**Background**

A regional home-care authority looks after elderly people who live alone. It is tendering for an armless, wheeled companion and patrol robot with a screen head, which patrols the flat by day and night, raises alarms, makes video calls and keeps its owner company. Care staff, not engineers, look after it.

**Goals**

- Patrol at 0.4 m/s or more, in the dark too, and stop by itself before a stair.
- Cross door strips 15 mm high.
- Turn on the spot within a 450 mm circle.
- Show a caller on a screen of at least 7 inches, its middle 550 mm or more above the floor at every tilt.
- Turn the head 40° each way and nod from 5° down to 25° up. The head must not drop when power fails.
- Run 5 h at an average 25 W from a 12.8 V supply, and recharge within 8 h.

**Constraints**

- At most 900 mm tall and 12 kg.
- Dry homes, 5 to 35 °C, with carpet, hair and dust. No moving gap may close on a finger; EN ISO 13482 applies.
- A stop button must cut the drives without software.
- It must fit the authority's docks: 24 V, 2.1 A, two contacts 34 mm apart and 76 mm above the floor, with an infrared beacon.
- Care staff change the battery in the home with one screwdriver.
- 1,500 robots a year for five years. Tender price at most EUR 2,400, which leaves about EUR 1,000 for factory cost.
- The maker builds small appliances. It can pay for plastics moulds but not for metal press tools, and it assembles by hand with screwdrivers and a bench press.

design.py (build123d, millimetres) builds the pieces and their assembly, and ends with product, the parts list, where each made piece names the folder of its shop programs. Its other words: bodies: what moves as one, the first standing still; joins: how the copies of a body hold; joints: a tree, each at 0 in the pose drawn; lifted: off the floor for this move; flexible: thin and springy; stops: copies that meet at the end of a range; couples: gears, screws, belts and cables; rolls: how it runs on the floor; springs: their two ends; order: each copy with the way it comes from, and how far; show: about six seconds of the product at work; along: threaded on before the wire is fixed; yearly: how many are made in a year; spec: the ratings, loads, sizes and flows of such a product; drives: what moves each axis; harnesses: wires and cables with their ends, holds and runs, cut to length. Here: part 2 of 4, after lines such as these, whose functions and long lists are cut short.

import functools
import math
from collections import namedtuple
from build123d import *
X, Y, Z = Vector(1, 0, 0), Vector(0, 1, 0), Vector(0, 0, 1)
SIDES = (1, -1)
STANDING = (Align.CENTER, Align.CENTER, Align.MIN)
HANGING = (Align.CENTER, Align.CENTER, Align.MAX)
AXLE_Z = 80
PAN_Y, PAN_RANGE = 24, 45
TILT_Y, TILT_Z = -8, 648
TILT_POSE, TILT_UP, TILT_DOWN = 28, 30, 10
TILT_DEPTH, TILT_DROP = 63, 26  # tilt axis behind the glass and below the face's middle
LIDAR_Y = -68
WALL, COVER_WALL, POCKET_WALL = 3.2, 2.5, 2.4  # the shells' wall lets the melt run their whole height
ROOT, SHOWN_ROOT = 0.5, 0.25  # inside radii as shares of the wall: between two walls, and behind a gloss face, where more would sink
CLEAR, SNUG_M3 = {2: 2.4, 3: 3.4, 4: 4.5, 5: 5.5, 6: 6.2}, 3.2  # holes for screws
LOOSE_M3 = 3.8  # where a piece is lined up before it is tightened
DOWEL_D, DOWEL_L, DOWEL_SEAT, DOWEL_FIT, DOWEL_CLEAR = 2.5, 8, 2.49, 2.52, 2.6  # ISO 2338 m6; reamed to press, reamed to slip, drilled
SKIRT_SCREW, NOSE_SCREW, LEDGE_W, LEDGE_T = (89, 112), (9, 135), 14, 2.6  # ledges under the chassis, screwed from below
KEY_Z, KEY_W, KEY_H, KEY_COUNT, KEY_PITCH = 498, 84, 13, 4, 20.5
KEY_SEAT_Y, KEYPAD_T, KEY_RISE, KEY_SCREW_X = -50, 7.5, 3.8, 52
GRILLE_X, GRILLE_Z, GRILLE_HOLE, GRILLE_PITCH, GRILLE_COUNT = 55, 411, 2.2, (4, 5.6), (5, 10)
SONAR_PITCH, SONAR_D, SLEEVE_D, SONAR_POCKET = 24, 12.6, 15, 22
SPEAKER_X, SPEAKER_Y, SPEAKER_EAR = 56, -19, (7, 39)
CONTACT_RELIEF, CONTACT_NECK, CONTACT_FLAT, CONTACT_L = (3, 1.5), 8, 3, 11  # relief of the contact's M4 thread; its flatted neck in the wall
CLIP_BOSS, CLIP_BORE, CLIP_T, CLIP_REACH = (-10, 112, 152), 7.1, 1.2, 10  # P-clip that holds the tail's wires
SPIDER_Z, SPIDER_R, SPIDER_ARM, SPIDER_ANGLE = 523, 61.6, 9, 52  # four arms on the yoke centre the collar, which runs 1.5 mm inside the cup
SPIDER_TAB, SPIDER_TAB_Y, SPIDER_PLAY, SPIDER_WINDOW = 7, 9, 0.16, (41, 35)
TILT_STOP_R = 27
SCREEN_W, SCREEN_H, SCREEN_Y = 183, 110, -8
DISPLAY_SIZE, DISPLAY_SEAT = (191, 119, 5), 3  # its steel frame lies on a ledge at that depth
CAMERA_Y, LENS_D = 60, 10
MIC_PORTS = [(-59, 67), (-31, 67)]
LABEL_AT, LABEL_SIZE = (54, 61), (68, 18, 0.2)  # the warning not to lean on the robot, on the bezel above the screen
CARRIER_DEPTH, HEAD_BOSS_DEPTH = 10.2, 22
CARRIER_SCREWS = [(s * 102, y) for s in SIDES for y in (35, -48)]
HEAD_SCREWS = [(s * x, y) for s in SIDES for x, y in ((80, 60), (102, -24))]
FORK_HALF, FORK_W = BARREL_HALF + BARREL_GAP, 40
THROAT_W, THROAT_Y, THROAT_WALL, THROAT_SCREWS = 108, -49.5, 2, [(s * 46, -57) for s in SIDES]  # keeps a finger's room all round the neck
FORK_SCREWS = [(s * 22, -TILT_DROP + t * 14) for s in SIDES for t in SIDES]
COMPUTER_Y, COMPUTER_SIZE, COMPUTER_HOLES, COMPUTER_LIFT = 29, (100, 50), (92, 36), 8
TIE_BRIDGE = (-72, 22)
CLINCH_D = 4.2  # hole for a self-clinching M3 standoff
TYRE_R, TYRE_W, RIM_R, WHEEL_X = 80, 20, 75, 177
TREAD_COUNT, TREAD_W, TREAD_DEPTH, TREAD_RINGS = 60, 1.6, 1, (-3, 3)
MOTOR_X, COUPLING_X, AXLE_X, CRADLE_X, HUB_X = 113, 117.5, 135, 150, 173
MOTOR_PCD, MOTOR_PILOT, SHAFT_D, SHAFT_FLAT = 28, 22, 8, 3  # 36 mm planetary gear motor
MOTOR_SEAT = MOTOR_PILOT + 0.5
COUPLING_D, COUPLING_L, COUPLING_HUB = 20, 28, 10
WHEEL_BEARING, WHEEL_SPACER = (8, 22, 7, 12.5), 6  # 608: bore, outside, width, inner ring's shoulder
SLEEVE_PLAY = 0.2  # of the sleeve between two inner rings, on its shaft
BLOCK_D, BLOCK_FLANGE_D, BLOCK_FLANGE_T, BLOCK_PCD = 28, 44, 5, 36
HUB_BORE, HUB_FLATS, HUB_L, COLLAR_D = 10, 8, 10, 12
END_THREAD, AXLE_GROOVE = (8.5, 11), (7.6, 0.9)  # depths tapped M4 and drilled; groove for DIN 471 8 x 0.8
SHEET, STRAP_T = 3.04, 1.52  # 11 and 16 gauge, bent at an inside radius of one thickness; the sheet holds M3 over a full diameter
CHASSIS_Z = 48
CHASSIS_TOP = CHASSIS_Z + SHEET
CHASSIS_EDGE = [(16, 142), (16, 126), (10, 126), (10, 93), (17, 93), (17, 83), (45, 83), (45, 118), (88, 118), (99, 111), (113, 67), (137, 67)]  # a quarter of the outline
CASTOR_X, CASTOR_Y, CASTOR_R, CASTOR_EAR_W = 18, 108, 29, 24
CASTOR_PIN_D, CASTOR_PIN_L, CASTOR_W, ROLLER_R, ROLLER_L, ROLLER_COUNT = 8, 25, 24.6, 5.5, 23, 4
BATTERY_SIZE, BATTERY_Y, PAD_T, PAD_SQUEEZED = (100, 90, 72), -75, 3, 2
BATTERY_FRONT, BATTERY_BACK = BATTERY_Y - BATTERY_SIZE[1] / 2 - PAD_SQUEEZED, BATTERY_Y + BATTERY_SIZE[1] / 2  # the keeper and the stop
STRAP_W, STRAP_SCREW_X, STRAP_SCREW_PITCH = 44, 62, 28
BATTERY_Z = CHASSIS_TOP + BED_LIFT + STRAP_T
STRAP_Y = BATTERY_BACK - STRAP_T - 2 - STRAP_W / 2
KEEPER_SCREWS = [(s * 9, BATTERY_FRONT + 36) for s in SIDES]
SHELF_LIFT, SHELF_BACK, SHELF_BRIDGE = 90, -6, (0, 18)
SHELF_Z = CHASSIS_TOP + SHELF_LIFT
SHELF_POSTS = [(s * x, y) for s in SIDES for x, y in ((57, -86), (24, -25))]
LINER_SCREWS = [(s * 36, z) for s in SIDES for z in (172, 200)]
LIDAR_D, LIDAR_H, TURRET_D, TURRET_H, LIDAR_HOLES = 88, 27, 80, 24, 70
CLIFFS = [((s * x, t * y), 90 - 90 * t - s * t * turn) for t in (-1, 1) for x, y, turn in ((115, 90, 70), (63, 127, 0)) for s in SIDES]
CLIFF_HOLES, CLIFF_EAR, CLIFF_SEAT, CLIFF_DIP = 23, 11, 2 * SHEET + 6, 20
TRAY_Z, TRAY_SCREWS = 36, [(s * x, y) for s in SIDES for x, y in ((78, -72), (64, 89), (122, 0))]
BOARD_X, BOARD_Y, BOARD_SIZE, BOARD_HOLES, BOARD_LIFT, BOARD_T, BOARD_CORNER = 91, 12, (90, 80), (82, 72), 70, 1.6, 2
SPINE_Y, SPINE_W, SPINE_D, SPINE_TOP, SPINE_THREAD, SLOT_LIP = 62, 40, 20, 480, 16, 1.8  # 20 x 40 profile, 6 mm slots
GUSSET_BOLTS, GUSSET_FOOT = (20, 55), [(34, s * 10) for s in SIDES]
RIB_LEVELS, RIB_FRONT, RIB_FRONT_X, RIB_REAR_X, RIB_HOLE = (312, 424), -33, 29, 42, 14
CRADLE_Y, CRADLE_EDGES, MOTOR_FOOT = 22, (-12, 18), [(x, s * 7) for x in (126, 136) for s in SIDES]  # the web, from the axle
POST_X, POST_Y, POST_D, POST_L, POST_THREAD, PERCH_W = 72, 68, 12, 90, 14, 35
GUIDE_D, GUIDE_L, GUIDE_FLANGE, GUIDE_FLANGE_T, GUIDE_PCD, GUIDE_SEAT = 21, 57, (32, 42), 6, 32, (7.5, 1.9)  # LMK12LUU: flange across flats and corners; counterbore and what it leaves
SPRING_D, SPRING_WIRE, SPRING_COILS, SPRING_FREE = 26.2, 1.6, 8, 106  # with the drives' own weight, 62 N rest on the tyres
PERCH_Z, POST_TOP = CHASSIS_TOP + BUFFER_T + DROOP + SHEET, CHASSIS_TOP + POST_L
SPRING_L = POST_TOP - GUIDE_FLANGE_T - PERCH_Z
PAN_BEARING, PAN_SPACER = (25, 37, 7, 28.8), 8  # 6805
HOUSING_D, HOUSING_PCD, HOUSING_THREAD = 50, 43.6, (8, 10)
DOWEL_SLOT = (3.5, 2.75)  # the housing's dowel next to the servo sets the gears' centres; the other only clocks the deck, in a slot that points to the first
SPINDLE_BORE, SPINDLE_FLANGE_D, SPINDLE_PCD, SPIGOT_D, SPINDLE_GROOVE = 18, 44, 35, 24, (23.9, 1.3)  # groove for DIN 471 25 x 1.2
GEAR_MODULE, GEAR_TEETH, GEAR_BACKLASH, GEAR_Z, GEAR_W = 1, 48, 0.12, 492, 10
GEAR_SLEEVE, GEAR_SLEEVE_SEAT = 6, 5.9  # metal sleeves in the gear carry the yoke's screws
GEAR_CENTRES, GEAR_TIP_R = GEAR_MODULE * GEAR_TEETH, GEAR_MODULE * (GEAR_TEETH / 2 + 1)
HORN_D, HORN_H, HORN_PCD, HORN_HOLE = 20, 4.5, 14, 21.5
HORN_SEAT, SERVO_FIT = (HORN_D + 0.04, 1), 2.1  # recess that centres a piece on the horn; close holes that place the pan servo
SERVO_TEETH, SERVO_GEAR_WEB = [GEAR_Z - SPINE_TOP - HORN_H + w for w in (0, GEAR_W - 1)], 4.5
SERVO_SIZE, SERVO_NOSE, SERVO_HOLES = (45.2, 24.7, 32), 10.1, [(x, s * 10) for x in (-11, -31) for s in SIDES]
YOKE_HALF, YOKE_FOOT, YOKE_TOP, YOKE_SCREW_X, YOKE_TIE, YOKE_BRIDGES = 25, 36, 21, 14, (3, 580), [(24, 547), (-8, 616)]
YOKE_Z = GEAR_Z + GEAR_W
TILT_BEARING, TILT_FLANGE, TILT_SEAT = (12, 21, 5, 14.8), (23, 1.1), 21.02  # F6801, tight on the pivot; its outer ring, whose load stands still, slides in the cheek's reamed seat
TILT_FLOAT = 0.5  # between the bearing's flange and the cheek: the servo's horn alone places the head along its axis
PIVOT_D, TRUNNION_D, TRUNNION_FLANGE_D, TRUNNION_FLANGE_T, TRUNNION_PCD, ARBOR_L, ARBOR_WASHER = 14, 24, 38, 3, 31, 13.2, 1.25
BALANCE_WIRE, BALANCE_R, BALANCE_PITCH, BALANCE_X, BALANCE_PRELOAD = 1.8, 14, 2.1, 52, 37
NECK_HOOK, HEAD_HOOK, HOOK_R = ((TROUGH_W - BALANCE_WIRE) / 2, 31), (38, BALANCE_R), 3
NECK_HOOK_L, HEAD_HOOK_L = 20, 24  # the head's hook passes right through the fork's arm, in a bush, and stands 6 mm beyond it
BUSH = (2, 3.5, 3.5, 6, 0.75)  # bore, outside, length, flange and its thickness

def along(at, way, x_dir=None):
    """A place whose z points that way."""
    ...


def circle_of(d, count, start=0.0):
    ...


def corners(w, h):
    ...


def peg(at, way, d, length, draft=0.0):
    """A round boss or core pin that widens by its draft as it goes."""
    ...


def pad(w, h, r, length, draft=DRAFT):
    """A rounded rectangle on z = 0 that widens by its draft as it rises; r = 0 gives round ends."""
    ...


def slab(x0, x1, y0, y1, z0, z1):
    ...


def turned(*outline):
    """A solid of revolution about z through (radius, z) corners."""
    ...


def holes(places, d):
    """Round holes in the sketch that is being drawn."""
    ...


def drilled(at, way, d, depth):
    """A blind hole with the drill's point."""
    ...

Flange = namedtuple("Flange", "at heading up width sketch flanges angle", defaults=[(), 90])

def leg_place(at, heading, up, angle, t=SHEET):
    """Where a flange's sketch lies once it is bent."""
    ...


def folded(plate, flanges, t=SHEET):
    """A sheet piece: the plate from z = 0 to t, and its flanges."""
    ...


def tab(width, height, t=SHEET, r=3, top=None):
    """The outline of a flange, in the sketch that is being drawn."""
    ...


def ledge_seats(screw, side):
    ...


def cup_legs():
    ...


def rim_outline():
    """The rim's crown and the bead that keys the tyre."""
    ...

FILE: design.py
def make_wheel():
    """A dished wheel; z = 0 is the tyre's middle and z points outward. Its inner lip overlaps the bearing block against hair."""
    hub, face, lip = HUB_X - WHEEL_X, HUB_X + HUB_L - WHEEL_X, BLOCK_D / 2 + 1
    with BuildPart() as wheel:
        add(turned((0, face), (RIM_R - 3, face), (RIM_R - 2.8, TYRE_W / 2), *rim_outline(), (RIM_R - 2.5, -TYRE_W / 2), (RIM_R - 3, face - WALL),
                   (lip + 2, face - WALL), (lip + 1.8, hub - 5), (lip, hub - 5), (lip - 0.2, face - WALL), (8.1, face - WALL), (8, hub), (0, hub)))
        at_hub, *at_lip, rim_inside, rim_outside = wheel.edges().filter_by(GeomType.CIRCLE).filter_by_position(Axis.Z, face - WALL - 0.1, face + 0.1).sort_by(SortBy.RADIUS)
        fillet([at_hub, rim_inside, rim_outside], ROOT * WALL)
        fillet(at_lip, SHOWN_ROOT * POCKET_WALL)
        for k in range(8):  # ribs
            add(Rot(0, 0, 45 * k) * Pos((lip + RIM_R) / 2 - 0.5, 0, hub) * pad(RIM_R - lip - 1.4, 1.6, 0, face - hub - 1))
        with BuildSketch():
            Circle(HUB_BORE / 2 + 0.05)
            Rectangle(HUB_FLATS + 0.1, 2 * HUB_BORE, mode=Mode.INTERSECT)
        extrude(amount=HUB_L, both=True, mode=Mode.SUBTRACT)
    return wheel.part


def make_tyre():
    edge = TYRE_W / 2
    tread = [p for z in TREAD_RINGS for p in ((TYRE_R - abs(z) / 20, z - 0.6), (TYRE_R - 0.6, z), (TYRE_R - abs(z) / 20, z + 0.6))]
    with BuildPart() as tyre:
        add(turned(*rim_outline(), (TYRE_R - 2, -edge), (TYRE_R - 0.3, 1.7 - edge), *tread, (TYRE_R - 0.3, edge - 1.7), (TYRE_R - 2, edge)))
        with PolarLocations(TYRE_R, TREAD_COUNT, 180 / TREAD_COUNT):
            Box(2 * TREAD_DEPTH, TREAD_W, TYRE_W, mode=Mode.SUBTRACT)
    return tyre.part


def balance_coil():
    """The spring as it sits: the elevation at which the neck's leg meets the coil, and the degrees wound."""
    meets = math.degrees(math.atan2(NECK_HOOK[1], NECK_HOOK[0]) - math.acos(BALANCE_R / math.hypot(*NECK_HOOK)))
    return meets, meets + 4 * 360 - 90 - TILT_POSE


def balance_legs():
    """For the leg on the neck and the leg on the head: where it leaves the coil, its way along y, its length and its hook's."""
    wound = balance_coil()[1]
    return (Location(), 1, math.sqrt(math.hypot(*NECK_HOOK) ** 2 - BALANCE_R ** 2), NECK_HOOK_L), (Pos(0, 0, BALANCE_PITCH * wound / 360) * Rot(0, 0, -wound), -1, HEAD_HOOK[0], HEAD_HOOK_L)


def make_balance_spring():
    """Wound left-handed about z from +x on; both legs end in hooks that point down."""
    rise, bow = BALANCE_PITCH * balance_coil()[1] / 360, HOOK_R * (1 - math.sqrt(0.5))
    with BuildPart() as spring:
        for place, way, length, hook in balance_legs():
            knee = [(BALANCE_R, way * (length - back), -down) for back, down in ((HOOK_R, 0), (bow, bow), (0, HOOK_R))]
            path = Wire([Edge.make_line((BALANCE_R, 0, 0), knee[0]), Edge.make_three_point_arc(*knee), Edge.make_line(knee[2], (BALANCE_R, way * length, -hook))])
            add(place * Solid.sweep(Face(Wire.make_circle(BALANCE_WIRE / 2, Plane((BALANCE_R, 0, 0), z_dir=Y))), path))
        with BuildSketch(Plane.XZ):
            with Locations((BALANCE_R, rise / 2)):
                Rectangle(BALANCE_WIRE + 0.1, rise + BALANCE_WIRE + 0.1)
        revolve(axis=Axis.Z)
    return spring.part


def make_cradle_spring():
    return tube_of(SPRING_D, SPRING_D - 2 * SPRING_WIRE, SPRING_L)


def tube_of(d, bore, length):
    with BuildPart() as tube:
        with BuildSketch():
            Circle(d / 2)
            Circle(bore / 2, mode=Mode.SUBTRACT)
        extrude(amount=length)
    return tube.part


# ---- Sheet metal. Holes of 3 and 4 mm are tapped M3 and M4.

def chassis_blank():
    right = [*((x, -y) for x, y in CHASSIS_EDGE), *CHASSIS_EDGE[::-1]]
    cliffs = [Location(at, heading) for at, heading in CLIFFS]
    behind = (Align.CENTER, Align.MAX)
    with BuildSketch() as plate:
        Polygon(*right, *((-x, y) for x, y in right[::-1]), align=None)
        fillet(plate.vertices(), 2)
        with Locations(*[(0, s * CASTOR_Y) for s in SIDES]):
            Rectangle(2 * CASTOR_X - 4 * SHEET, CASTOR_EAR_W)
        with Locations((0, CASTOR_Y + CASTOR_EAR_W / 2)):  # only the front tongue goes on, to the nose panel
            Rectangle(2 * CASTOR_X, CASTOR_EAR_W, align=(Align.CENTER, Align.MIN), mode=Mode.SUBTRACT)
        with Locations(*[place * Pos(0, -2 * SHEET) for place in cliffs]):
            Rectangle(CLIFF_HOLES + CLIFF_EAR, 8, align=behind)
            SlotOverall(48, CLIFF_HOLES - CLIFF_EAR, rotation=90, mode=Mode.SUBTRACT)  # way for the sensor's lead
        holes(guide_posts(), CLEAR[6])
        holes([(s * SPINE_D / 2, SPINE_Y) for s in SIDES], CLEAR[5])
        holes(KEEPER_SCREWS, CLEAR[3])
        holes([*((s * x, SPINE_Y + y) for s in SIDES for x, y in GUSSET_FOOT), *SHELF_POSTS, *strap_screws(), *TRAY_SCREWS, *board_posts()], 3)
        holes([*ledge_seats(NOSE_SCREW, -1), *ledge_seats(SKIRT_SCREW, -1), *ledge_seats(SKIRT_SCREW, 1)], 3)
    with BuildSketch() as lug:
        tab(CASTOR_EAR_W, CHASSIS_TOP - CASTOR_R + 9, r=9)
        holes([(0, CHASSIS_TOP - CASTOR_R)], CLEAR[6])
    with BuildSketch() as ear:
        tab(CLIFF_EAR, CLIFF_SEAT + 5, r=2)
        holes([(0, CLIFF_SEAT)], 3)
    ears = [Flange(tuple((place * Pos(s * CLIFF_HOLES / 2, 0)).position)[:2], heading, -1, CLIFF_EAR, ear.sketch, angle=90 + CLIFF_DIP) for place, (_, heading) in zip(cliffs, CLIFFS) for s in SIDES]
    return plate.sketch, [*ears, *(Flange((s * CASTOR_X, t * CASTOR_Y), -90 * s, -1, CASTOR_EAR_W, lug.sketch) for s in SIDES for t in SIDES)]


def guide_posts():
    return [(s * POST_X, POST_Y) for s in SIDES]


def strap_screws():
    return [(x, STRAP_Y + y) for x, y in corners(2 * STRAP_SCREW_X, STRAP_SCREW_PITCH)]


def board_posts():
    return [(s * BOARD_X + x, BOARD_Y + y) for s in SIDES for x, y in corners(*BOARD_HOLES)]


def make_chassis():
    return folded(*chassis_blank())


def drive_cradle_blank():
    """The web stands behind the motors, with y up from the axle. Its arms reach forward to the bearing blocks, and its perches back under the ball bushes."""
    (low, high), axle, under = CRADLE_EDGES, CRADLE_Y + SHEET, PERCH_Z - SHEET - AXLE_Z
    mid, end = (low + high) / 2, CRADLE_X - 2 * SHEET
    with BuildSketch() as web:
        with Locations((0, mid)):
            Rectangle(2 * end, high - low)
        with Locations(*[(s * POST_X, under + 2 * SHEET) for s in SIDES]):
            RectangleRounded(PERCH_W + 8, 6, 1.5, mode=Mode.SUBTRACT)
            Rectangle(PERCH_W, 4, align=(Align.CENTER, Align.MIN))
        holes([(s * x, y) for s in SIDES for x, y in MOTOR_FOOT], CLEAR[3])
    with BuildSketch() as perch:
        tab(PERCH_W, POST_Y - CRADLE_Y + PERCH_W / 2, r=5)
        with Locations((0, POST_Y - CRADLE_Y)):
            holes([(0, 0)], POST_D + 2)
            holes(circle_of(GUIDE_PCD, 4, 45), 4)
    flanges = [Flange((s * POST_X, under), 180, -1, PERCH_W, perch.sketch) for s in SIDES]
    r = BLOCK_FLANGE_D / 2 - 1
    outline = [(high, 2 * SHEET), (r, 12), (r, axle + r + 2), (-r, axle + r + 2), (-r, 12), (low, 2 * SHEET)]
    for s in SIDES:
        with BuildSketch() as arm:
            Polygon(*[(s * (mid - v), u) for v, u in outline][::-s], align=None)
            fillet(arm.vertices().filter_by(lambda v: v.Y > 10), 6)
            with Locations((s * mid, axle)):
                holes([(0, 0)], 19)
                holes(circle_of(BLOCK_PCD, 3, 90), 3)
        flanges.append(Flange((s * CRADLE_X, mid), -90 * s, 1, high - low, arm.sketch))
    return web.sketch, flanges


def make_drive_cradle():
    return folded(*drive_cradle_blank())


def motor_bracket_blank():
    """The motor's face lies on x = 0."""
    width = 30
    with BuildSketch() as foot:
        with Locations((2 * SHEET, 0)):
            Rectangle(29 - 2 * SHEET, width, align=(Align.MIN, Align.CENTER))
        fillet(foot.vertices().group_by(Axis.X)[-1], 3)
        holes([(x - MOTOR_X, y) for x, y in MOTOR_FOOT], 3)
    with BuildSketch() as upright:
        tab(width, CRADLE_Y + 16, r=4)
        with Locations((0, CRADLE_Y)):
            holes([(0, 0)], MOTOR_SEAT)
            holes(circle_of(MOTOR_PCD, 4, 45), 3.2)
    return foot.sketch, [Flange((0, 0), 90, 1, width, upright.sketch)]


def make_motor_bracket():
    return folded(*motor_bracket_blank())


def gusset_blank():
    """The spine's side lies on x = 0."""
    width = 34
    with BuildSketch() as foot:
        with Locations((2 * SHEET, 0)):
            Rectangle(21 - 2 * SHEET, width, align=(Align.MIN, Align.CENTER))
        fillet(foot.vertices().group_by(Axis.X)[-1], 3)
        holes([(x - SPINE_W / 2, y) for x, y in GUSSET_FOOT], LOOSE_M3)
    with BuildSketch() as upright:
        tab(width, GUSSET_BOLTS[1] + 9, top=18)
        holes([(0, h) for h in GUSSET_BOLTS], CLEAR[4])
    return foot.sketch, [Flange((0, 0), 90, 1, width, upright.sketch)]


def make_gusset():
    return folded(*gusset_blank())


def battery_bed_blank():
    """It shields the pack from the castors under it."""
    with BuildSketch() as bed:
        with Locations((0, BATTERY_Y)):
            RectangleRounded(*BATTERY_SIZE[:2], 3)
        with Locations((0, STRAP_Y)):
            RectangleRounded(2 * STRAP_SCREW_X + 12, STRAP_W, 3)
        holes(strap_screws(), CLEAR[3])
    return bed.sketch, []


def make_battery_bed():
    return folded(*battery_bed_blank(), STRAP_T)


def battery_strap_blank():
    """The padded tunnel that the pack slides into, up to the stop at its back. Its crown lies on z = 0."""
    half, drop, stop_w = BATTERY_SIZE[0] / 2 + PAD_SQUEEZED + STRAP_T, BATTERY_SIZE[2] + PAD_SQUEEZED + STRAP_T, 38
    back = BATTERY_BACK + STRAP_T - STRAP_Y
    with BuildSketch() as crown:
        Rectangle(2 * half - 4 * STRAP_T, STRAP_W)
        Rectangle(stop_w, back - 2 * STRAP_T, align=(Align.CENTER, Align.MIN))
    with BuildSketch() as leg:
        tab(STRAP_W, drop - 2 * STRAP_T, STRAP_T, r=0)
    with BuildSketch() as foot:
        tab(STRAP_W, STRAP_SCREW_X - half + STRAP_T + 6, STRAP_T)
        holes([(s * STRAP_SCREW_PITCH / 2, STRAP_SCREW_X - half + STRAP_T) for s in SIDES], LOOSE_M3)
    with BuildSketch() as stop:
        tab(stop_w, 40, STRAP_T)
    legs = [Flange((s * half, 0), -90 * s, -1, STRAP_W, leg.sketch, [Flange((0, drop), 0, 1, STRAP_W, foot.sketch)]) for s in SIDES]
    return crown.sketch, [*legs, Flange((0, back), 0, -1, stop_w, stop.sketch)]


def make_battery_strap():
    return folded(*battery_strap_blank(), STRAP_T)


def battery_keeper_blank():
    """Presses the pack against its stop through a foam pad, which lies on y = 0. Its foot slides in under the pack's bed."""
    width = 30
    with BuildSketch() as foot:
        with Locations((0, SHEET)):
            Rectangle(width, KEEPER_SCREWS[0][1] - BATTERY_FRONT + 6 - SHEET, align=(Align.CENTER, Align.MIN))
        fillet(foot.vertices().group_by(Axis.Y)[-1], 3)
        holes([(x, y - BATTERY_FRONT) for x, y in KEEPER_SCREWS], 3)
    with BuildSketch() as upright:
        tab(width, 78)
    return foot.sketch, [Flange((0, -SHEET), 180, 1, width, upright.sketch)]


def make_battery_keeper():
    return folded(*battery_keeper_blank())


def lidar_shelf_blank():
    width, x = 16, LINER_SCREWS[0][0]
    with BuildSketch() as plate:
        right = [(44, -114), (64, -94), (64, -78), (48, -62), (48, SHELF_BACK - 8)]
        Polygon(*right, *((-u, v) for u, v in right[::-1]), align=None)
        fillet(plate.vertices(), 3)
        with Locations(*[(s * x, SHELF_BACK - 2 * SHEET) for s in SIDES]):
            Rectangle(width, 10, align=(Align.CENTER, Align.MAX))
        with Locations(Pos(*SHELF_BRIDGE) * Pos(0, 11)):
            RectangleRounded(14, 48, 3, align=(Align.CENTER, Align.MAX))
        tie_bridge(Location(SHELF_BRIDGE, 90))
        holes([(0, LIDAR_Y)], 60)
        holes(SHELF_POSTS, LOOSE_M3)
        holes([(u, LIDAR_Y + v) for u, v in corners(LIDAR_HOLES, LIDAR_HOLES)], 3)
    with BuildSketch() as upright:
        tab(width, LINER_SCREWS[1][1] - SHELF_Z + 7)
        holes([(0, z - SHELF_Z) for _, z in LINER_SCREWS[:2]], CLEAR[3])
    return plate.sketch, [Flange((s * x, SHELF_BACK), 0, 1, width, upright.sketch) for s in SIDES]


def make_lidar_shelf():
    return folded(*lidar_shelf_blank())


def shell_bracket_blank():
    """Reaches from the spine to both shells; the trunk harness passes through its window."""
    back, front_w, rear_w = SPINE_Y - SPINE_D / 2, 2 * RIB_FRONT_X + 14, 2 * RIB_REAR_X + 16
    right = [(front_w / 2, RIB_FRONT + 2 * SHEET), (front_w / 2, 10), (rear_w / 2, 36), (rear_w / 2, back - 2 * SHEET)]
    with BuildSketch() as web:
        Polygon(*right, *((-x, y) for x, y in right[::-1]), align=None)
        with Locations((0, 10)):
            RectangleRounded(52, 54, 10, mode=Mode.SUBTRACT)
    with BuildSketch() as front:
        tab(front_w, RIB_HOLE + 6)
        holes([(s * RIB_FRONT_X, RIB_HOLE) for s in SIDES], CLEAR[3])
    with BuildSketch() as rear:
        tab(rear_w, RIB_HOLE + 7)
        holes([(s * SPINE_D / 2, RIB_HOLE) for s in SIDES], CLEAR[4])
        holes([(s * RIB_REAR_X, RIB_HOLE) for s in SIDES], 3)
        holes([(0, RIB_HOLE)], DOWEL_CLEAR)
    return web.sketch, [Flange((0, RIB_FRONT), 180, 1, front_w, front.sketch), Flange((0, back), 0, -1, rear_w, rear.sketch)]


def make_shell_bracket():
    return folded(*shell_bracket_blank())


def servo_cutout(screw_hole):
    """The horn's way and the case's screw holes, with the case toward -y, in the sketch that is being drawn."""
    holes([(0, 0)], HORN_HOLE)
    holes([(y, x) for x, y in SERVO_HOLES], screw_hole)


def tie_bridge(at):
    """Two slots for a cable tie, in the sketch that is being drawn."""
    with Locations(at), GridLocations(10, 0, 2, 1):
        SlotOverall(7, 3, rotation=90, mode=Mode.SUBTRACT)


def neck_deck_blank():
    """About the pan axis."""
    with BuildSketch() as deck:
        Polygon((-60, -12), (-12, -34), (18, -52), (36, -52), (64, -38), (64, 16), (32, 53), (-20, 50), (-60, 12), align=None)
        fillet(deck.vertices(), 6)
        holes([(0, 0)], PAN_BEARING[1] - 3)
        holes(circle_of(HOUSING_PCD, 4, 45), CLEAR[3])
        holes([(HOUSING_PCD / 2, 0)], DOWEL_FIT)
        with Locations((-HOUSING_PCD / 2, 0)):
            SlotOverall(*DOWEL_SLOT, mode=Mode.SUBTRACT)
        holes([(s * SPINE_D / 2, SPINE_Y - PAN_Y) for s in SIDES], CLEAR[5])
        holes([(x, y - PAN_Y) for x, y, _ in cup_legs()], 3)
        with Locations((GEAR_CENTRES, 0)):
            servo_cutout(SERVO_FIT)
    return deck.sketch, []


def make_neck_deck():
    return folded(*neck_deck_blank())


def cheek_blank(side):
    """A side of the yoke, about the tilt axis: x toward the back, y up. The side at +x carries the servo, the other the bearing."""
    back, low, top_w = PAN_Y - TILT_Y, YOKE_Z - TILT_Z, 20
    with BuildSketch() as plate:
        right = [(YOKE_FOOT / 2, back, low + 2 * SHEET), (YOKE_FOOT / 2, back, low + 50), (15, 0, -38), (15, 0, 9), (top_w / 2, 0, 14), (top_w / 2, 0, YOKE_TOP - 2 * SHEET)]
        Polygon(*((mid + w, y) for w, mid, y in right), *((mid - w, y) for w, mid, y in right[::-1]), align=None)
        fillet(plate.vertices().filter_by(lambda v: low + 10 < v.Y < 10), 6)
        holes([(YOKE_TIE[0] - TILT_Y, YOKE_TIE[1] - TILT_Z)], CLEAR[3])
        with Locations(*[(back + s * SPIDER_TAB_Y, SPIDER_Z + SHEET / 2 - TILT_Z) for s in SIDES]):
            Rectangle(SPIDER_TAB + SPIDER_PLAY, SHEET + SPIDER_PLAY, mode=Mode.SUBTRACT)
        if side > 0:
            servo_cutout(CLEAR[2])
        else:
            holes([(0, 0)], TILT_SEAT)
            for y, z in YOKE_BRIDGES:
                tie_bridge((y - TILT_Y, z - TILT_Z))
    outer = YOKE_HALF + SHEET
    with BuildSketch() as foot:
        tab(YOKE_FOOT, outer - 7, r=2)
        holes([(0, outer)], SPIGOT_D + 0.3)
        holes([(u, outer - v) for u, v in circle_of(SPINDLE_PCD, 4, 45)[:2]], CLEAR[3])
    with BuildSketch() as top:
        tab(top_w, outer - YOKE_SCREW_X + 6)
        holes([(0, outer - YOKE_SCREW_X)], 3)
    return plate.sketch, [Flange((back, low), 180, -side, YOKE_FOOT, foot.sketch), Flange((0, YOKE_TOP), 0, -side, top_w, top.sketch)]


def make_servo_cheek():
    return folded(*cheek_blank(1))


def make_bearing_cheek():
    return folded(*cheek_blank(-1))


def collar_spider_blank():
    """About the pan axis. Its tabs sit in both cheeks just above their feet; the head's wires and the key for the yoke's screws pass its window."""
    with BuildSketch() as spider:
        for s in SIDES:
            Rectangle(3 * SPIDER_R, SPIDER_ARM, rotation=s * SPIDER_ANGLE)
        Circle(SPIDER_R, mode=Mode.INTERSECT)
        Rectangle(2 * YOKE_HALF - SPIDER_PLAY, 2 * YOKE_HALF + 6)
        with GridLocations(0, 2 * SPIDER_TAB_Y, 1, 2):
            Rectangle(2 * (YOKE_HALF + SHEET), SPIDER_TAB)
        RectangleRounded(*SPIDER_WINDOW, 5, mode=Mode.SUBTRACT)
    return spider.sketch, []


def make_collar_spider():
    return folded(*collar_spider_blank())


def head_fork_blank():
    """Its web lies on the display carrier, z = 0, and its arms reach back to the tilt axis."""
    reach = TILT_DEPTH - CARRIER_DEPTH - SHEET
    with BuildSketch() as web:
        Rectangle(2 * (FORK_HALF - SHEET), FORK_W)
        holes([(x, y + TILT_DROP) for x, y in FORK_SCREWS], CLEAR[3])
    flanges = []
    for s in SIDES:
        with BuildSketch() as arm:
            tab(FORK_W, reach + FORK_W / 2, r=FORK_W / 2 - 0.5)
            with Locations((0, reach)):
                holes([(0, 0)], TRUNNION_D)
                holes(circle_of(TRUNNION_PCD, 3, -90), 3)
                holes([(0, -TILT_STOP_R)], 4)
                if s < 0:
                    holes([(-HEAD_HOOK[1], -HEAD_HOOK[0])], BUSH[1])
        flanges.append(Flange((s * (FORK_HALF + SHEET), 0), -90 * s, 1, FORK_W, arm.sketch))
    return web.sketch, flanges


def make_head_fork():
    return folded(*head_fork_blank())


def display_carrier_blank():
    with BuildSketch() as plate:
        with Locations((0, -1)):
            RectangleRounded(216, 110, 5)
        with Locations(*THROAT_SCREWS):
            RectangleRounded(16, 12, 4)
        with Locations(*[(x * 1.1, y) for x, y in HEAD_SCREWS[1::2]]):
            SlotCenterToCenter(20, 9, mode=Mode.SUBTRACT)
        with Locations((72, COMPUTER_Y)):
            RectangleRounded(42, 26, 3, mode=Mode.SUBTRACT)  # way for the display's flat cable
        tie_bridge(TIE_BRIDGE)
        holes(CARRIER_SCREWS, CLEAR[3])
        holes(FORK_SCREWS + THROAT_SCREWS, 3)
        holes([(x, COMPUTER_Y + y) for x, y in corners(*COMPUTER_HOLES)], CLINCH_D)
    return plate.sketch, []


def make_display_carrier():
    return folded(*display_carrier_blank())


def spine_section():
    with BuildSketch() as slot:
        half = [(3.1, 1), (3.1, -SLOT_LIP), (5.5, -SLOT_LIP), (5.5, -3.4), (2.8, -6.1)]
        Polygon(*((-x, y) for x, y in half), *half[::-1], align=None)
    with BuildSketch() as section:
        RectangleRounded(SPINE_W, SPINE_D, 1.5)
        with Locations(*[Location((x, y), 90 - math.copysign(90, y)) for x, y in corners(SPINE_D, SPINE_D)], *[Location((s * SPINE_W / 2, 0), -90 * s) for s in SIDES]):
            add(slot.sketch, mode=Mode.SUBTRACT)
        holes([(s * SPINE_D / 2, 0) for s in SIDES], 4.2)
        RectangleRounded(5.6, 16, 1, mode=Mode.SUBTRACT)
        Rectangle(8.4, 8.4, rotation=45, mode=Mode.SUBTRACT)
    return section.sketch


def spine_dowels():
    """They set the height of the shell brackets."""
    return [(0, -SPINE_D / 2, z + SHEET - RIB_HOLE - CHASSIS_TOP) for z in RIB_LEVELS]


def make_spine():
    length = SPINE_TOP - CHASSIS_TOP
    with BuildPart() as spine:
        extrude(spine_section(), amount=length)
        add([peg((s * SPINE_D / 2, 0, z), way, 5, SPINE_THREAD) for s in SIDES for z, way in ((0, Z), (length, -Z))], mode=Mode.SUBTRACT)
        add([peg(at, Y, DOWEL_SEAT, 3) for at in spine_dowels()], mode=Mode.SUBTRACT)
    return spine.part


# ---- Turned pieces

def stack(bearing, spacer):
    return 2 * bearing[2] + spacer


def clip_groove(r, face, d, width):
    return [(r, face - width), (d / 2, face - width), (d / 2, face), (r, face)]

def make_bearing_block():
    """Its flange lies on the cradle's arm, z = 0, which shuts the bearings in."""
    seat, bore = stack(WHEEL_BEARING, WHEEL_SPACER), WHEEL_BEARING[1] / 2
    with BuildPart() as block:
        add(turned((bore + 0.5, 0), (BLOCK_FLANGE_D / 2, 0), (BLOCK_FLANGE_D / 2, BLOCK_FLANGE_T), (BLOCK_D / 2, BLOCK_FLANGE_T), (BLOCK_D / 2, seat + 1.5), (BLOCK_D / 2 - 0.5, seat + 2),
                   (bore - 1.5, seat + 2), (bore - 1.5, seat), (bore, seat), (bore, 0.5)))
        with Locations(*circle_of(BLOCK_PCD, 3)):
            Hole(CLEAR[3] / 2)
    return block.part


def make_wheel_spacer():
    return tube_of(WHEEL_BEARING[1] - 0.2, WHEEL_BEARING[1] - 4, WHEEL_SPACER)


def make_pan_spacer():
    return tube_of(PAN_BEARING[1] - 0.2, PAN_BEARING[1] - 4, PAN_SPACER)


def inner_spacer(bearing, length):
    """As long as the outer spacer: it carries the press from one inner ring to the other, which stands on the anvil. Its belly keeps it in line until the shaft comes."""
    bore, end, belly = (bearing[0] + SLEEVE_PLAY) / 2, bearing[3] / 2 - 0.25, bearing[1] / 2 - 2.4
    return turned((bore, 0), (end, 0), (end, 0.8), (belly, 0.8), (belly, length - 0.8), (end, length - 0.8), (end, length), (bore, length))


def make_axle_sleeve():
    return inner_spacer(WHEEL_BEARING, WHEEL_SPACER)


def make_spindle_sleeve():
    return inner_spacer(PAN_BEARING, PAN_SPACER)


def axle_stations():
    """From the axle's inner end: the circlip's face, the collar, the wheel's seat and the outer end."""
    clip = CRADLE_X - AXLE_X
    return clip, clip + stack(WHEEL_BEARING, WHEEL_SPACER), HUB_X - AXLE_X, HUB_X + HUB_L - 0.3 - AXLE_X


def make_axle():
    clip, collar, hub, end = axle_stations()
    r, seat = SHAFT_D / 2, HUB_BORE / 2
    with BuildPart() as axle:
        add(turned((0, 0), (r - 0.5, 0), (r, 0.5), *clip_groove(r, clip, *AXLE_GROOVE), (r, collar),
                   (COLLAR_D / 2, collar), (COLLAR_D / 2, hub), (seat, hub), (seat, end - 0.5), (seat - 0.5, end), (0, end)))
        add([slab(HUB_FLATS / 2, 9, -9, 9, hub, end), slab(-9, -HUB_FLATS / 2, -9, 9, hub, end)], mode=Mode.SUBTRACT)
        add([drilled((0, 0, end), -Z, 3.3, END_THREAD[1]), peg((0, 0, end), -Z, 4, END_THREAD[0])], mode=Mode.SUBTRACT)
    return axle.part


def make_pan_housing():
    """It hangs under the deck, z = 0, which shuts the bearings in."""
    seat, bore, r = stack(PAN_BEARING, PAN_SPACER), PAN_BEARING[1] / 2, HOUSING_D / 2
    with BuildPart() as housing:
        add(turned((bore + 0.5, 0), (r, 0), (r, -seat - 2), (bore - 1.25, -seat - 2), (bore - 1.25, -seat), (bore, -seat), (bore, -0.5)))
        for x, y in circle_of(HOUSING_PCD, 4, 45):
            add([drilled((x, y, 0), -Z, 2.5, HOUSING_THREAD[1]), peg((x, y, 0), -Z, 3, HOUSING_THREAD[0])], mode=Mode.SUBTRACT)
        add([drilled((x, y, 0), -Z, DOWEL_SEAT, DOWEL_L - 1) for x, y in circle_of(HOUSING_PCD, 2)], mode=Mode.SUBTRACT)
    return housing.part


def spindle_stations():
    """From the deck's underside: the lower end, the circlip's face, both faces of the flange and the top."""
    clip, face = -stack(PAN_BEARING, PAN_SPACER), GEAR_Z - SPINE_TOP
    return clip - 3.5, clip, face - 5.5, face, face + GEAR_W + 2


def make_pan_spindle():
    end, clip, under, face, top = spindle_stations()
    r, bore, spigot = PAN_BEARING[0] / 2, SPINDLE_BORE / 2, SPIGOT_D / 2 - 0.02
    with BuildPart() as spindle:
        add(turned((bore + 1, end), (r - 0.5, end), (r, end + 0.5), *clip_groove(r, clip, *SPINDLE_GROOVE), (r, 0),
                   (r + 1.5, 0), (r + 1.5, under), (SPINDLE_FLANGE_D / 2, under), (SPINDLE_FLANGE_D / 2, face), (spigot, face), (spigot, top - 0.5), (spigot - 0.5, top),
                   (bore + 1, top), (bore, top - 1), (bore, end + 1)))
        add([peg((x, y, under), Z, 3, face - under) for x, y in circle_of(SPINDLE_PCD, 4, 45)], mode=Mode.SUBTRACT)
        add(peg((0, SPINDLE_PCD / 2, under), Z, DOWEL_SEAT, face - under), mode=Mode.SUBTRACT)
    return spindle.part


def gear_outline():
    """Involute teeth of 20 degrees, the first on +x."""
    pitch = GEAR_CENTRES / 2
    base, root, tip = pitch * math.cos(math.radians(20)), pitch - 1.25 * GEAR_MODULE, GEAR_TIP_R + 0.2
    involute = lambda r: math.tan(math.acos(base / r)) - math.acos(base / r)
    half = lambda r: (math.pi * GEAR_MODULE / 2 - GEAR_BACKLASH) / (2 * pitch) + involute(pitch) - involute(r)
    point = lambda r, k, s: (r * math.cos(k * math.tau / GEAR_TEETH + s * half(r)), r * math.sin(k * math.tau / GEAR_TEETH + s * half(r)))
    with BuildSketch() as gear:
        with BuildLine():
            for k in range(GEAR_TEETH):
                ThreePointArc(point(root, k, -1), point(pitch, k, -1), point(tip, k, -1))
                Line(point(tip, k, -1), point(tip, k, 1))
                ThreePointArc(point(tip, k, 1), point(pitch, k, 1), point(root, k, 1))
                Line(point(root, k, 1), point(root, k + 1, -1))
        make_face()
    return gear.sketch


def spindle_gear_blank():
    bore = SPIGOT_D / 2
    return [(bore + 0.5, 0), (GEAR_TIP_R, 0), (GEAR_TIP_R, GEAR_W), (bore, GEAR_W), (bore, 0.5)]


def make_spindle_gear():
    with BuildPart() as gear:
        add(turned(*spindle_gear_blank()))
        extrude(gear_outline(), amount=GEAR_W, mode=Mode.INTERSECT)
        with Locations(*circle_of(SPINDLE_PCD, 4, 45)):
            Hole(GEAR_SLEEVE_SEAT / 2)
        with Locations((0, SPINDLE_PCD / 2)):
            Hole(DOWEL_CLEAR / 2)
    return gear.part


def horn_seat(r):
    """From the bore outward: the face that lies on a servo's horn, z = 0, and the rim that centres on it."""
    seat, depth = HORN_SEAT[0] / 2, HORN_SEAT[1]
    return [(3, 0), (seat, 0), (seat, 0.3 - depth), (seat + 0.3, -depth), (r - 0.5, -depth), (r, 0.5 - depth)]


def servo_gear_blank():
    low, high = SERVO_TEETH
    return [*horn_seat(12.3), (12.3, low), (GEAR_TIP_R, low), (GEAR_TIP_R, high), (10.3, high), (10.3, SERVO_GEAR_WEB), (3, SERVO_GEAR_WEB)]


def make_servo_gear():
    """Its hub stands on the servo's horn, z = 0."""
    with BuildPart() as gear:
        add(turned(*servo_gear_blank()))
        extrude(gear_outline(), amount=SERVO_TEETH[1], both=True, mode=Mode.INTERSECT)
        with Locations(*circle_of(HORN_PCD, 4)):
            Hole(SNUG_M3 / 2)
    return gear.part


def hub_stations():
    """From the horn's face: the fork's outer face, the seat of the horn's screws, and the end."""
    fork = FORK_HALF + SHEET - YOKE_HALF - HORN_H
    return fork, fork + 0.5, fork + TRUNNION_FLANGE_T


def make_tilt_hub():
    """It goes in through the fork's reamed hole, and centres on the horn's rim."""
    fork, seat, end = hub_stations()
    r = TRUNNION_D / 2 - 0.02
    with BuildPart() as hub:
        add(turned(*horn_seat(r), (r, fork), (TRUNNION_FLANGE_D / 2, fork), (TRUNNION_FLANGE_D / 2, end), (10.3, end), (10.3, seat), (3, seat)))
        with Locations(*circle_of(HORN_PCD, 4), *circle_of(TRUNNION_PCD, 3)):
            Hole(SNUG_M3 / 2)
    return hub.part


def pivot_stations():
    """From the fork's outer face: the shoulder at the bearing, and the end."""
    shoulder = FORK_HALF - YOKE_HALF - TILT_FLANGE[1] - TILT_FLOAT
    return shoulder, shoulder + TILT_BEARING[2] + 0.5


def make_tilt_pivot():
    """With its bearing pressed on, it goes in through the fork's other hole, into the cheek; its outer end is the balance spring's arbor, where a washer keeps the coil on."""
    shoulder, end = pivot_stations()
    r, pilot_r, flange, tip = TILT_BEARING[0] / 2, TRUNNION_D / 2 - 0.02, -TRUNNION_FLANGE_T, -TRUNNION_FLANGE_T - ARBOR_L
    arbor = BALANCE_R - 2
    with BuildPart() as pivot:
        add(turned((0, tip), (arbor - 1, tip), (arbor, tip + 1), (arbor, flange), (TRUNNION_FLANGE_D / 2, flange), (TRUNNION_FLANGE_D / 2, 0), (pilot_r, 0), (pilot_r, SHEET), (pilot_r - 0.5, SHEET + 0.5),
                   (PIVOT_D / 2, SHEET + 0.5), (PIVOT_D / 2, shoulder), (r, shoulder), (r, end - 0.4), (r - 0.4, end), (0, end)))
        add([drilled((0, 0, tip), Z, 3.3, END_THREAD[1]), peg((0, 0, tip), Z, 4, END_THREAD[0])], mode=Mode.SUBTRACT)
        with Locations(*circle_of(TRUNNION_PCD, 3)):
            Hole(SNUG_M3 / 2)
    return pivot.part


def make_charging_contact():
    """A button on an M4 stud; its head lies on the service panel, z = 0. The neck passes through the wall, so that the nut clamps the lug metal to metal, and its flat keeps it from turning."""
    neck_r = CONTACT_NECK / 2
    with BuildPart() as contact:
        add(turned((0, -CONTACT_L), (1.6, -CONTACT_L), (2, 0.4 - CONTACT_L), *clip_groove(2, -POCKET_WALL, *CONTACT_RELIEF)[:3], (neck_r, -POCKET_WALL), (neck_r, 0), (6, 0), (6, 3), (5, 4), (0, 4)))
        add(slab(-6, 6, CONTACT_FLAT, 6, -POCKET_WALL, 0), mode=Mode.SUBTRACT)
    return contact.part


# ---- Circuit boards

def bare_board(size, places):
    with BuildPart() as board:
        with BuildSketch():
            RectangleRounded(*size, BOARD_CORNER)
            holes(places, SNUG_M3)
        extrude(amount=BOARD_T)
    return board.part


def make_motion_board():
    return bare_board(BOARD_SIZE, corners(*BOARD_HOLES))


def make_power_board():
    return bare_board(BOARD_SIZE, corners(*BOARD_HOLES))


KEY_BOARD_SIZE = (2 * KEY_SCREW_X + 9, KEY_H + 9)


def make_key_board():
    return bare_board(KEY_BOARD_SIZE, [(s * KEY_SCREW_X, 0) for s in SIDES])


# ---- Bought units

def make_gear_motor():
    """The gearbox's face lies on z = 0; the encoder's socket looks toward +x."""
    with BuildPart() as motor:
        add(turned((4.2, -2), (4.2, 2.5), (MOTOR_PILOT / 2, 2.5), (MOTOR_PILOT / 2, 0), (18, 0), (18, -39), (17.4, -39.5), (17.9, -40), (17.9, -96.5), (16.5, -96.5), (16.5, -110.5), (0, -110.5), (0, -2)))
        add(slab(14, 21, -9, 9, -106.5, -100))
        add([peg((x, y, 0), -Z, 3, 7) for x, y in circle_of(MOTOR_PCD, 4, 45)], mode=Mode.SUBTRACT)
    return motor.part


def make_motor_shaft():
    with BuildPart() as shaft:
        add(turned((0, -1.9), (SHAFT_D / 2, -1.9), (SHAFT_D / 2, 19.5), (SHAFT_D / 2 - 0.5, 20), (0, 20)))
        add(slab(SHAFT_FLAT, 9, -9, 9, 5, 20), mode=Mode.SUBTRACT)
    return shaft.part


def make_coupling():
    """Two slit hubs with their clamp screws, and the sliding disc between them; drawn as one piece."""
    with BuildPart() as coupling:
        add(tube_of(COUPLING_D, SHAFT_D, COUPLING_L))
        add([Pos(0, 0, COUPLING_HUB) * tube_of(*ring, COUPLING_L - 2 * COUPLING_HUB) for ring in ((COUPLING_D, COUPLING_D - 1), (SHAFT_D + 2.5, SHAFT_D))], mode=Mode.SUBTRACT)
        for z in (0, COUPLING_L - COUPLING_HUB):
            screw = Vector(2, -6.5, z + COUPLING_HUB / 2)
            add([slab(-0.5, 0.5, -COUPLING_D, 0, z, z + COUPLING_HUB), peg(screw, X, 5, 9)], mode=Mode.SUBTRACT)
            add([peg(screw, X, 4.5, 2.5), peg(screw, -X, 2.5, 4)])
    return coupling.part


def make_bush():
    """The flange's underside lies on z = 0."""
    bore, outside, length, flange, t = BUSH
    return turned((bore / 2, t - length), (outside / 2 - 0.2, t - length), (outside / 2, t + 0.3 - length), (outside / 2, 0), (flange / 2, 0), (flange / 2, t), (bore / 2, t))


def make_dowel():
    r = DOWEL_D / 2
    return turned((0, 0), (r - 0.25, 0), (r, 0.25), (r, DOWEL_L - 0.25), (r - 0.25, DOWEL_L), (0, DOWEL_L))


def make_outer_ring(bearing, flange=None):
    with BuildPart() as ring:
        add(tube_of(bearing[1], bearing[3] + 0.1, bearing[2]))
        chamfer(ring.edges().filter_by(GeomType.CIRCLE).group_by(SortBy.RADIUS)[-1], 0.3)
        if flange:
            add(tube_of(flange[0], bearing[1] - 1, flange[1]))
    return ring.part


def make_inner_ring(bearing):
    with BuildPart() as ring:
        add(tube_of(bearing[3], bearing[0], bearing[2]))
        chamfer(ring.edges().filter_by(GeomType.CIRCLE).group_by(SortBy.RADIUS)[0], 0.3)
    return ring.part


def make_circlip(groove, t, width, lug):
    """DIN 471."""
    with BuildPart() as clip:
        with BuildSketch():
            Circle(groove / 2 + width * 0.8)
            with Locations((0, -(groove + lug) / 2 + 0.4)):
                RectangleRounded(2.2 * lug, lug, lug / 3)
                holes([(s * lug * 0.68, 0) for s in SIDES], lug * 0.4)
                Rectangle(lug * 0.55, 2 * lug, mode=Mode.SUBTRACT)
            Circle(groove / 2, mode=Mode.SUBTRACT)
        extrude(amount=t)
    return clip.part


def make_castor_wheel():
    """An omni wheel about z: two staggered rows of barrel rollers make up its round."""
    pin = CASTOR_R - ROLLER_R
    with BuildPart() as roller:
        with BuildSketch():
            with Locations((-pin, 0)):
                Circle(CASTOR_R)
            Rectangle(2 * ROLLER_R, ROLLER_L, align=(Align.MIN, Align.CENTER), mode=Mode.INTERSECT)
            Rectangle(1, ROLLER_L + 2, align=(Align.MIN, Align.CENTER))
        revolve(axis=Axis.Y)
    places = [Rot(0, 0, k * 180 / ROLLER_COUNT) * Pos(pin, 0, (-1) ** k * (ROLLER_R + 0.2)) for k in range(2 * ROLLER_COUNT)]
    with BuildPart() as wheel:
        Cylinder(CASTOR_R - 1, 4 * ROLLER_R - 2)
        Cylinder(6.5, CASTOR_W)
        with Locations(*places):
            Box(2 * ROLLER_R + 1, ROLLER_L + 0.6, 2 * ROLLER_R + 0.2, mode=Mode.SUBTRACT)
            add(roller.part)
        Hole(CASTOR_PIN_D / 2 + 0.05)
    return wheel.part


def make_guide_post():
    with BuildPart() as post:
        Cylinder(POST_D / 2, POST_L, align=STANDING)
        chamfer(post.edges().filter_by(GeomType.CIRCLE), 0.5)
        add([peg((0, 0, z), way, 6, POST_THREAD) for z, way in ((0, Z), (POST_L, -Z))], mode=Mode.SUBTRACT)
    return post.part


def make_guide_bush():
    """Its flange stands on z = 0."""
    with BuildPart() as bush:
        with BuildSketch():
            Rectangle(GUIDE_FLANGE[0], GUIDE_FLANGE[0])
            Circle(GUIDE_FLANGE[1] / 2, mode=Mode.INTERSECT)
            holes(circle_of(GUIDE_PCD, 4, 45), CLEAR[4])
        extrude(amount=GUIDE_FLANGE_T)
        Cylinder(GUIDE_D / 2, GUIDE_L, align=STANDING)
        add([peg((x, y, GUIDE_SEAT[1]), Z, GUIDE_SEAT[0], GUIDE_FLANGE_T) for x, y in circle_of(GUIDE_PCD, 4, 45)], mode=Mode.SUBTRACT)
        Hole(POST_D / 2 + 0.02)
    return bush.part


def make_servo():
    """The face round the output lies on z = 0, and the case runs toward -x."""
    length, width, height = SERVO_SIZE
    with BuildPart() as case:
        with BuildSketch():
            with Locations((SERVO_NOSE - length / 2, 0)):
                RectangleRounded(length, width, 2)
        extrude(amount=-height)
        add([peg((0, 0, 0), -Z, 6.1, 4), *(peg((x, y, 0), -Z, 2, 6) for x, y in SERVO_HOLES)], mode=Mode.SUBTRACT)
    return case.part


def make_servo_horn():
    """The 25-tooth output with its disc horn."""
    with BuildPart() as horn:
        add(turned((0, -3.9), (2.95, -3.9), (2.95, 0.3), (HORN_D / 2, 0.3), (HORN_D / 2, HORN_H), (0, HORN_H)))
        with Locations(*circle_of(HORN_PCD, 4)):
            Hole(1.5)
    return horn.part


def make_lidar_base():
    with BuildPart() as base:
        Cylinder(LIDAR_D / 2, LIDAR_H, align=STANDING)
        fillet(base.edges().sort_by(Axis.Z)[-1], 0.6)
        for x, y in circle_of((LIDAR_D + TURRET_D) / 2 - 0.6, 8, 22.5):  # its cover's sunk screws
            add(peg((x, y, LIDAR_H), -Z, 3.2, 1.2), mode=Mode.SUBTRACT)
            add(Pos(x, y, LIDAR_H - 1.2) * make_screw(1.4, 3, 2.6, 1))
        with BuildSketch():
            for turn in (45, -45):
                SlotCenterToCenter(LIDAR_HOLES * math.sqrt(2), 9, rotation=turn)
            holes(corners(LIDAR_HOLES, LIDAR_HOLES), CLEAR[3])
        extrude(amount=3)
        with BuildSketch():  # the belt's motor
            with Locations((0, 42)):
                RectangleRounded(28, 28, 6)
        extrude(amount=12)
        add(peg((0, 0, LIDAR_H), -Z, 30.2, 8), mode=Mode.SUBTRACT)
    return base.part


def make_lidar_turret():
    with BuildPart() as turret:
        add(peg((0, 0, 1), Z, TURRET_D, TURRET_H, -3))
        fillet(turret.edges().sort_by(Axis.Z)[-1], 5)
        add(peg((0, 0, 1), -Z, 30, 8.9))
        add([peg((s * 13, 33, 15), Y, 8, 10) for s in SIDES], mode=Mode.SUBTRACT)  # laser and receiver
    return turret.part


def make_battery():
    with BuildPart() as pack:
        Box(*BATTERY_SIZE, align=STANDING)
        fillet(pack.edges(), 4)
    return pack.part


def make_sonar():
    """Two transducers on their board; their faces lie on z = 0."""
    with BuildPart() as sonar:
        with GridLocations(0, SONAR_PITCH, 1, 2):
            Cylinder(SONAR_D / 2, 9.5, align=HANGING)
            Cylinder(SONAR_D / 2 - 0.8, 0.6, align=HANGING, mode=Mode.SUBTRACT)
        add([slab(-9, 9, -21, 21, -11, -9.5), slab(-2.5, 2.5, -5.5, 5.5, -17, -11)])
    return sonar.part


def make_cliff_sensor():
    """Its board lies on two ears of the chassis, z = 0, and it looks along z."""
    with BuildPart() as sensor:
        with BuildSketch():
            RectangleRounded(CLIFF_HOLES + 7, 10, 2)
            holes([(s * CLIFF_HOLES / 2, 0) for s in SIDES], SNUG_M3)
        extrude(amount=1.5)
        add([slab(-8, 8, -4, 4, 1.5, 6), slab(-4.2, 4.2, -2.5, 2.5, -6, 0), *(peg((s * 4.5, 0, 6), Z, 5, 0.7) for s in SIDES)])
    return sensor.part


def make_dock_receiver():
    return turned((0, 4), (2.2, 3.4), (3.6, 1.2), (5, 1.2), (5, 0), (3.9, 0), (3.9, -10), (0, -10))


def make_speaker():
    """A boxed speaker that sounds toward +z."""
    with BuildPart() as speaker:
        with BuildSketch():
            RectangleRounded(30, 70, 3)
        extrude(amount=-16)
        with BuildSketch():
            with Locations((SPEAKER_EAR[0], 0)):
                SlotCenterToCenter(2 * SPEAKER_EAR[1], 8, rotation=90)
                holes([(0, s * SPEAKER_EAR[1]) for s in SIDES], 3.2)
        extrude(amount=-2)
        with BuildSketch():
            SlotOverall(58, 24, rotation=90)
            SlotOverall(50, 16, rotation=90, mode=Mode.SUBTRACT)
        extrude(amount=-1.5, mode=Mode.SUBTRACT)
        add(slab(-3, 3, -2.3, 2.3, -22, -16))
    return speaker.part


def make_main_switch():
    with BuildPart() as switch:
        Box(21, 15, 2, align=STANDING)
        Box(19, 12.7, 11, align=HANGING)
        with BuildSketch(Plane.XZ):
            Polygon((-8, 2), (8, 2), (8, 5), (0, 3.2), (-8, 3), align=None)
            for s in SIDES:  # snap wings
                Polygon(*[(s * 9, -POCKET_WALL), (s * 9, -8), (s * 10.1, -POCKET_WALL)][::s], align=None)
        extrude(amount=5, both=True)
        add([slab(s * 3.5 - 0.4, s * 3.5 + 0.4, -2.4, 2.4, -17, -11) for s in SIDES])
    return switch.part


def make_charging_jack():
    return turned((2.8, 2), (5, 2), (5, 0), (4, 0), (4, -8), (3.25, -8), (3.25, -13), (0, -13), (0, 0), (1, 0), (1, -7), (2.8, -7))


def make_stop_button():
    return turned((0, 27), (9, 26.3), (15, 23), (15, 18), (7, 14), (7, 5), (10, 5), (10, 0), (8, 0), (8, -10), (7.5, -10), (7.5, -28), (0, -28))


def make_display():
    """Its frame's face lies on z = 0, under the touch glass."""
    with BuildPart() as display:
        with BuildSketch():
            RectangleRounded(SCREEN_W, SCREEN_H, 1)
        extrude(amount=DISPLAY_SEAT)
        with BuildSketch():
            RectangleRounded(*DISPLAY_SIZE[:2], 1)
        extrude(amount=-DISPLAY_SIZE[2])
        with Locations((87, COMPUTER_Y - SCREEN_Y, -DISPLAY_SIZE[2])):
            Box(6, 20, 3, align=HANGING)
    return display.part


def make_camera():
    """Its board lies behind the frame's plate, z = 0."""
    with BuildPart() as camera:
        add([slab(-15, 15, -6, 8, -1.2, 0), slab(6, 13, -0.5, 2.5, -5, -1.2)])
        add(turned((0, 0), (LENS_D / 2, 0), (LENS_D / 2, 3.9), (3.6, 3.9), (2.2, 2.4), (0, 3)))
    return camera.part


def make_microphones():
    with BuildPart() as array:
        add([slab(-20, 20, -8, 3, -1.2, 0), slab(-4, 4, -5, -2, -5, -1.2)])
        with Locations((0, 0, -1.2)), GridLocations(MIC_PORTS[1][0] - MIC_PORTS[0][0], 0, 2, 1):
            Box(4, 3, 1, align=HANGING)
    return array.part


def make_antenna():
    with BuildPart() as antenna:
        Box(36, 10, 0.6, align=HANGING)
    return antenna.part


def make_warning_label():
    """It sticks to the bezel's face, z = 0."""
    with BuildPart() as label:
        with BuildSketch():
            RectangleRounded(*LABEL_SIZE[:2], 2)
        extrude(amount=LABEL_SIZE[2])
    return label.part


COMPUTER_SOCKETS = {"power": (-30, 19, 10), "audio": (-30, 8, 8), "microphones": (-32, -19, 8), "camera": (0, -20, 7)}  # x, y, width


def make_computer():
    """Its underside lies on z = 0."""
    with BuildPart() as computer:
        add(bare_board(COMPUTER_SIZE, corners(*COMPUTER_HOLES)))
        with Locations((8, 2, BOARD_T)):
            Box(32, 28, 3, align=STANDING)
            with GridLocations(4.4, 0, 8, 1):
                Box(1.2, 28, 10, align=STANDING)
        add([slab(x - w / 2, x + w / 2, y - 2.3, y + 2.3, BOARD_T, BOARD_T + 6) for x, y, w in COMPUTER_SOCKETS.values()])
        add([slab(44, 50, -10, 10, BOARD_T, BOARD_T + 2.4), peg((34, -20, BOARD_T), Z, 2.6, 1.2)])
    return computer.part


def make_screw(d, length, head, high, socket=0.0, point=0.4):
    """A socket cap screw, or without a socket a pan head with a cross recess."""
    with BuildPart() as screw:
        add(turned((0, -length), (max(d / 2 - point, 0.3), -length), (d / 2, point - length), (d / 2, 0), (head / 2, 0), (head / 2, high), (0, high)))
        fillet(screw.edges().filter_by(GeomType.CIRCLE).sort_by(Axis.Z)[-1], 0.3 if socket else high * 0.55)
        with BuildSketch(Plane.XY.offset(high)):
            if socket:
                RegularPolygon(socket / 2, 6, major_radius=False)
            else:
                Rectangle(d * 0.9, d / 4)
                Rectangle(d / 4, d * 0.9)
        extrude(amount=-high * 0.55, mode=Mode.SUBTRACT)
    return screw.part


def make_shoulder_screw(length):
    """ISO 7379."""
    with BuildPart() as post:
        add(turned((0, -11), (3, -11), (3, -2.6), (2.3, -2.6), (2.3, 0), (CASTOR_PIN_D / 2, 0), (CASTOR_PIN_D / 2, length), (6.5, length), (6.5, length + 5.5), (0, length + 5.5)))
        with BuildSketch(Plane.XY.offset(length + 5.5)):
            RegularPolygon(2, 6, major_radius=False)
        extrude(amount=-3.3, mode=Mode.SUBTRACT)
    return post.part


def make_hexagon(d, flats, length, stud=0.0):
    """A nut or a standoff, tapped from both ends or with a stud below."""
    with BuildPart() as hexagon:
        with BuildSketch():
            RegularPolygon(flats / 2, 6, major_radius=False)
        extrude(amount=length)
        add(peg((0, 0, length), -Z, d, 8), mode=Mode.SUBTRACT)
        if stud:
            add(peg((0, 0, 0), -Z, d, stud))
        elif length > 8:
            add(peg((0, 0, 0), Z, d, 8), mode=Mode.SUBTRACT)
    return hexagon.part


def make_cable_clip():
    """Both its tabs lie under the screw, z = 0; the bundle runs along y."""
    r = CLIP_BORE / 2 + CLIP_T
    with BuildPart() as clip:
        with BuildSketch(Plane.XZ):
            with Locations((CLIP_REACH, 0)):
                Rectangle(CLIP_REACH + 4.5, 2 * CLIP_T, align=(Align.MAX, Align.MIN))
            with Locations((CLIP_REACH, r)):
                Circle(r)
                Circle(CLIP_BORE / 2, mode=Mode.SUBTRACT)
        extrude(amount=4.75, both=True)
        Hole(SNUG_M3 / 2)
    return clip.part


def make_slot_nut():
    """It bears under the slot's lips, z = 0, and slides along y."""
    with BuildPart() as nut:
        with BuildSketch(Plane.XZ):
            half = [(3.2, -3.2), (5.1, -1.3), (5.1, 0), (2.9, 0), (2.9, 1)]
            Polygon(*half, *((-x, z) for x, z in half[::-1]), align=None)
        extrude(amount=5, both=True)
        Hole(2)
    return nut.part


# ---- Where things sit. Of two like copies, the first is on the robot's left, +x.

TILT = Pos(0, TILT_Y, TILT_Z) * Rot(90 - TILT_POSE, 0, 0)
HEAD = TILT * Pos(0, TILT_DROP, TILT_DEPTH)
FACING = Plane(HEAD).z_dir
PAN = Pos(0, PAN_Y, SPINE_TOP)
PAN_SERVO = PAN * Pos(GEAR_CENTRES, 0, 0) * Rot(0, 0, 90)
PAN_HORN = PAN_SERVO * Rot(0, 0, 180 / GEAR_TEETH)
TILT_SERVO = along((YOKE_HALF, TILT_Y, TILT_Z), X, Z)
KEYS = Pos(0, KEY_SEAT_Y + KEYPAD_T, KEY_Z) * Rot(90, 0, 0)
LIDAR = Pos(0, LIDAR_Y, SHELF_Z + SHEET)
CASTORS = {f"{end} {side} castor": along((s * CASTOR_X, t * CASTOR_Y, CASTOR_R), X * s, Z) for end, t in (("front", -1), ("rear", 1)) for side, s in zip(("left", "right"), SIDES)}
POSTS = [Pos(x, y, 0) for x, y in guide_posts()]
SPEAKERS = [along((s * SPEAKER_X, SPEAKER_Y, GRILLE_Z), -Y, X * s) for s in SIDES]
BOARD_Z, BATTERY_TOP = CHASSIS_TOP + BOARD_LIFT, BATTERY_Z + BATTERY_SIZE[2]
BATTERY_MID = (BATTERY_Z + BATTERY_TOP) / 2
BATTERY_PADS = [along((0, STRAP_Y, BATTERY_TOP + PAD_SQUEEZED), -Z, Y), *(along((s * (BATTERY_SIZE[0] / 2 + PAD_SQUEEZED), STRAP_Y, BATTERY_MID), -X * s, Y) for s in SIDES), along((0, BATTERY_FRONT, BATTERY_MID), Y, X)]
CRADLE = along((0, CRADLE_Y + SHEET, AXLE_Z), -Y, X)
CLIFF_PLACES = [Pos(0, 0, CHASSIS_Z) * leg_place(at, heading, -1, 90 + CLIFF_DIP) * Pos(0, CLIFF_SEAT, SHEET) for at, heading in CLIFFS]
BALANCE = along((-BALANCE_X, TILT_Y, TILT_Z), -X, -Y) * Rot(0, 0, balance_coil()[0])
ARBOR_X = FORK_HALF + SHEET + TRUNNION_FLANGE_T + ARBOR_L
TILT_BEARING_X = FORK_HALF + SHEET - pivot_stations()[0]
SPINE_FRONT = SPINE_Y - SPINE_D / 2
BEARING_X = (CRADLE_X, CRADLE_X + WHEEL_BEARING[2] + WHEEL_SPACER)
FORK_DEPTH, COMPUTER_DEPTH = CARRIER_DEPTH + SHEET, CARRIER_DEPTH + COMPUTER_LIFT
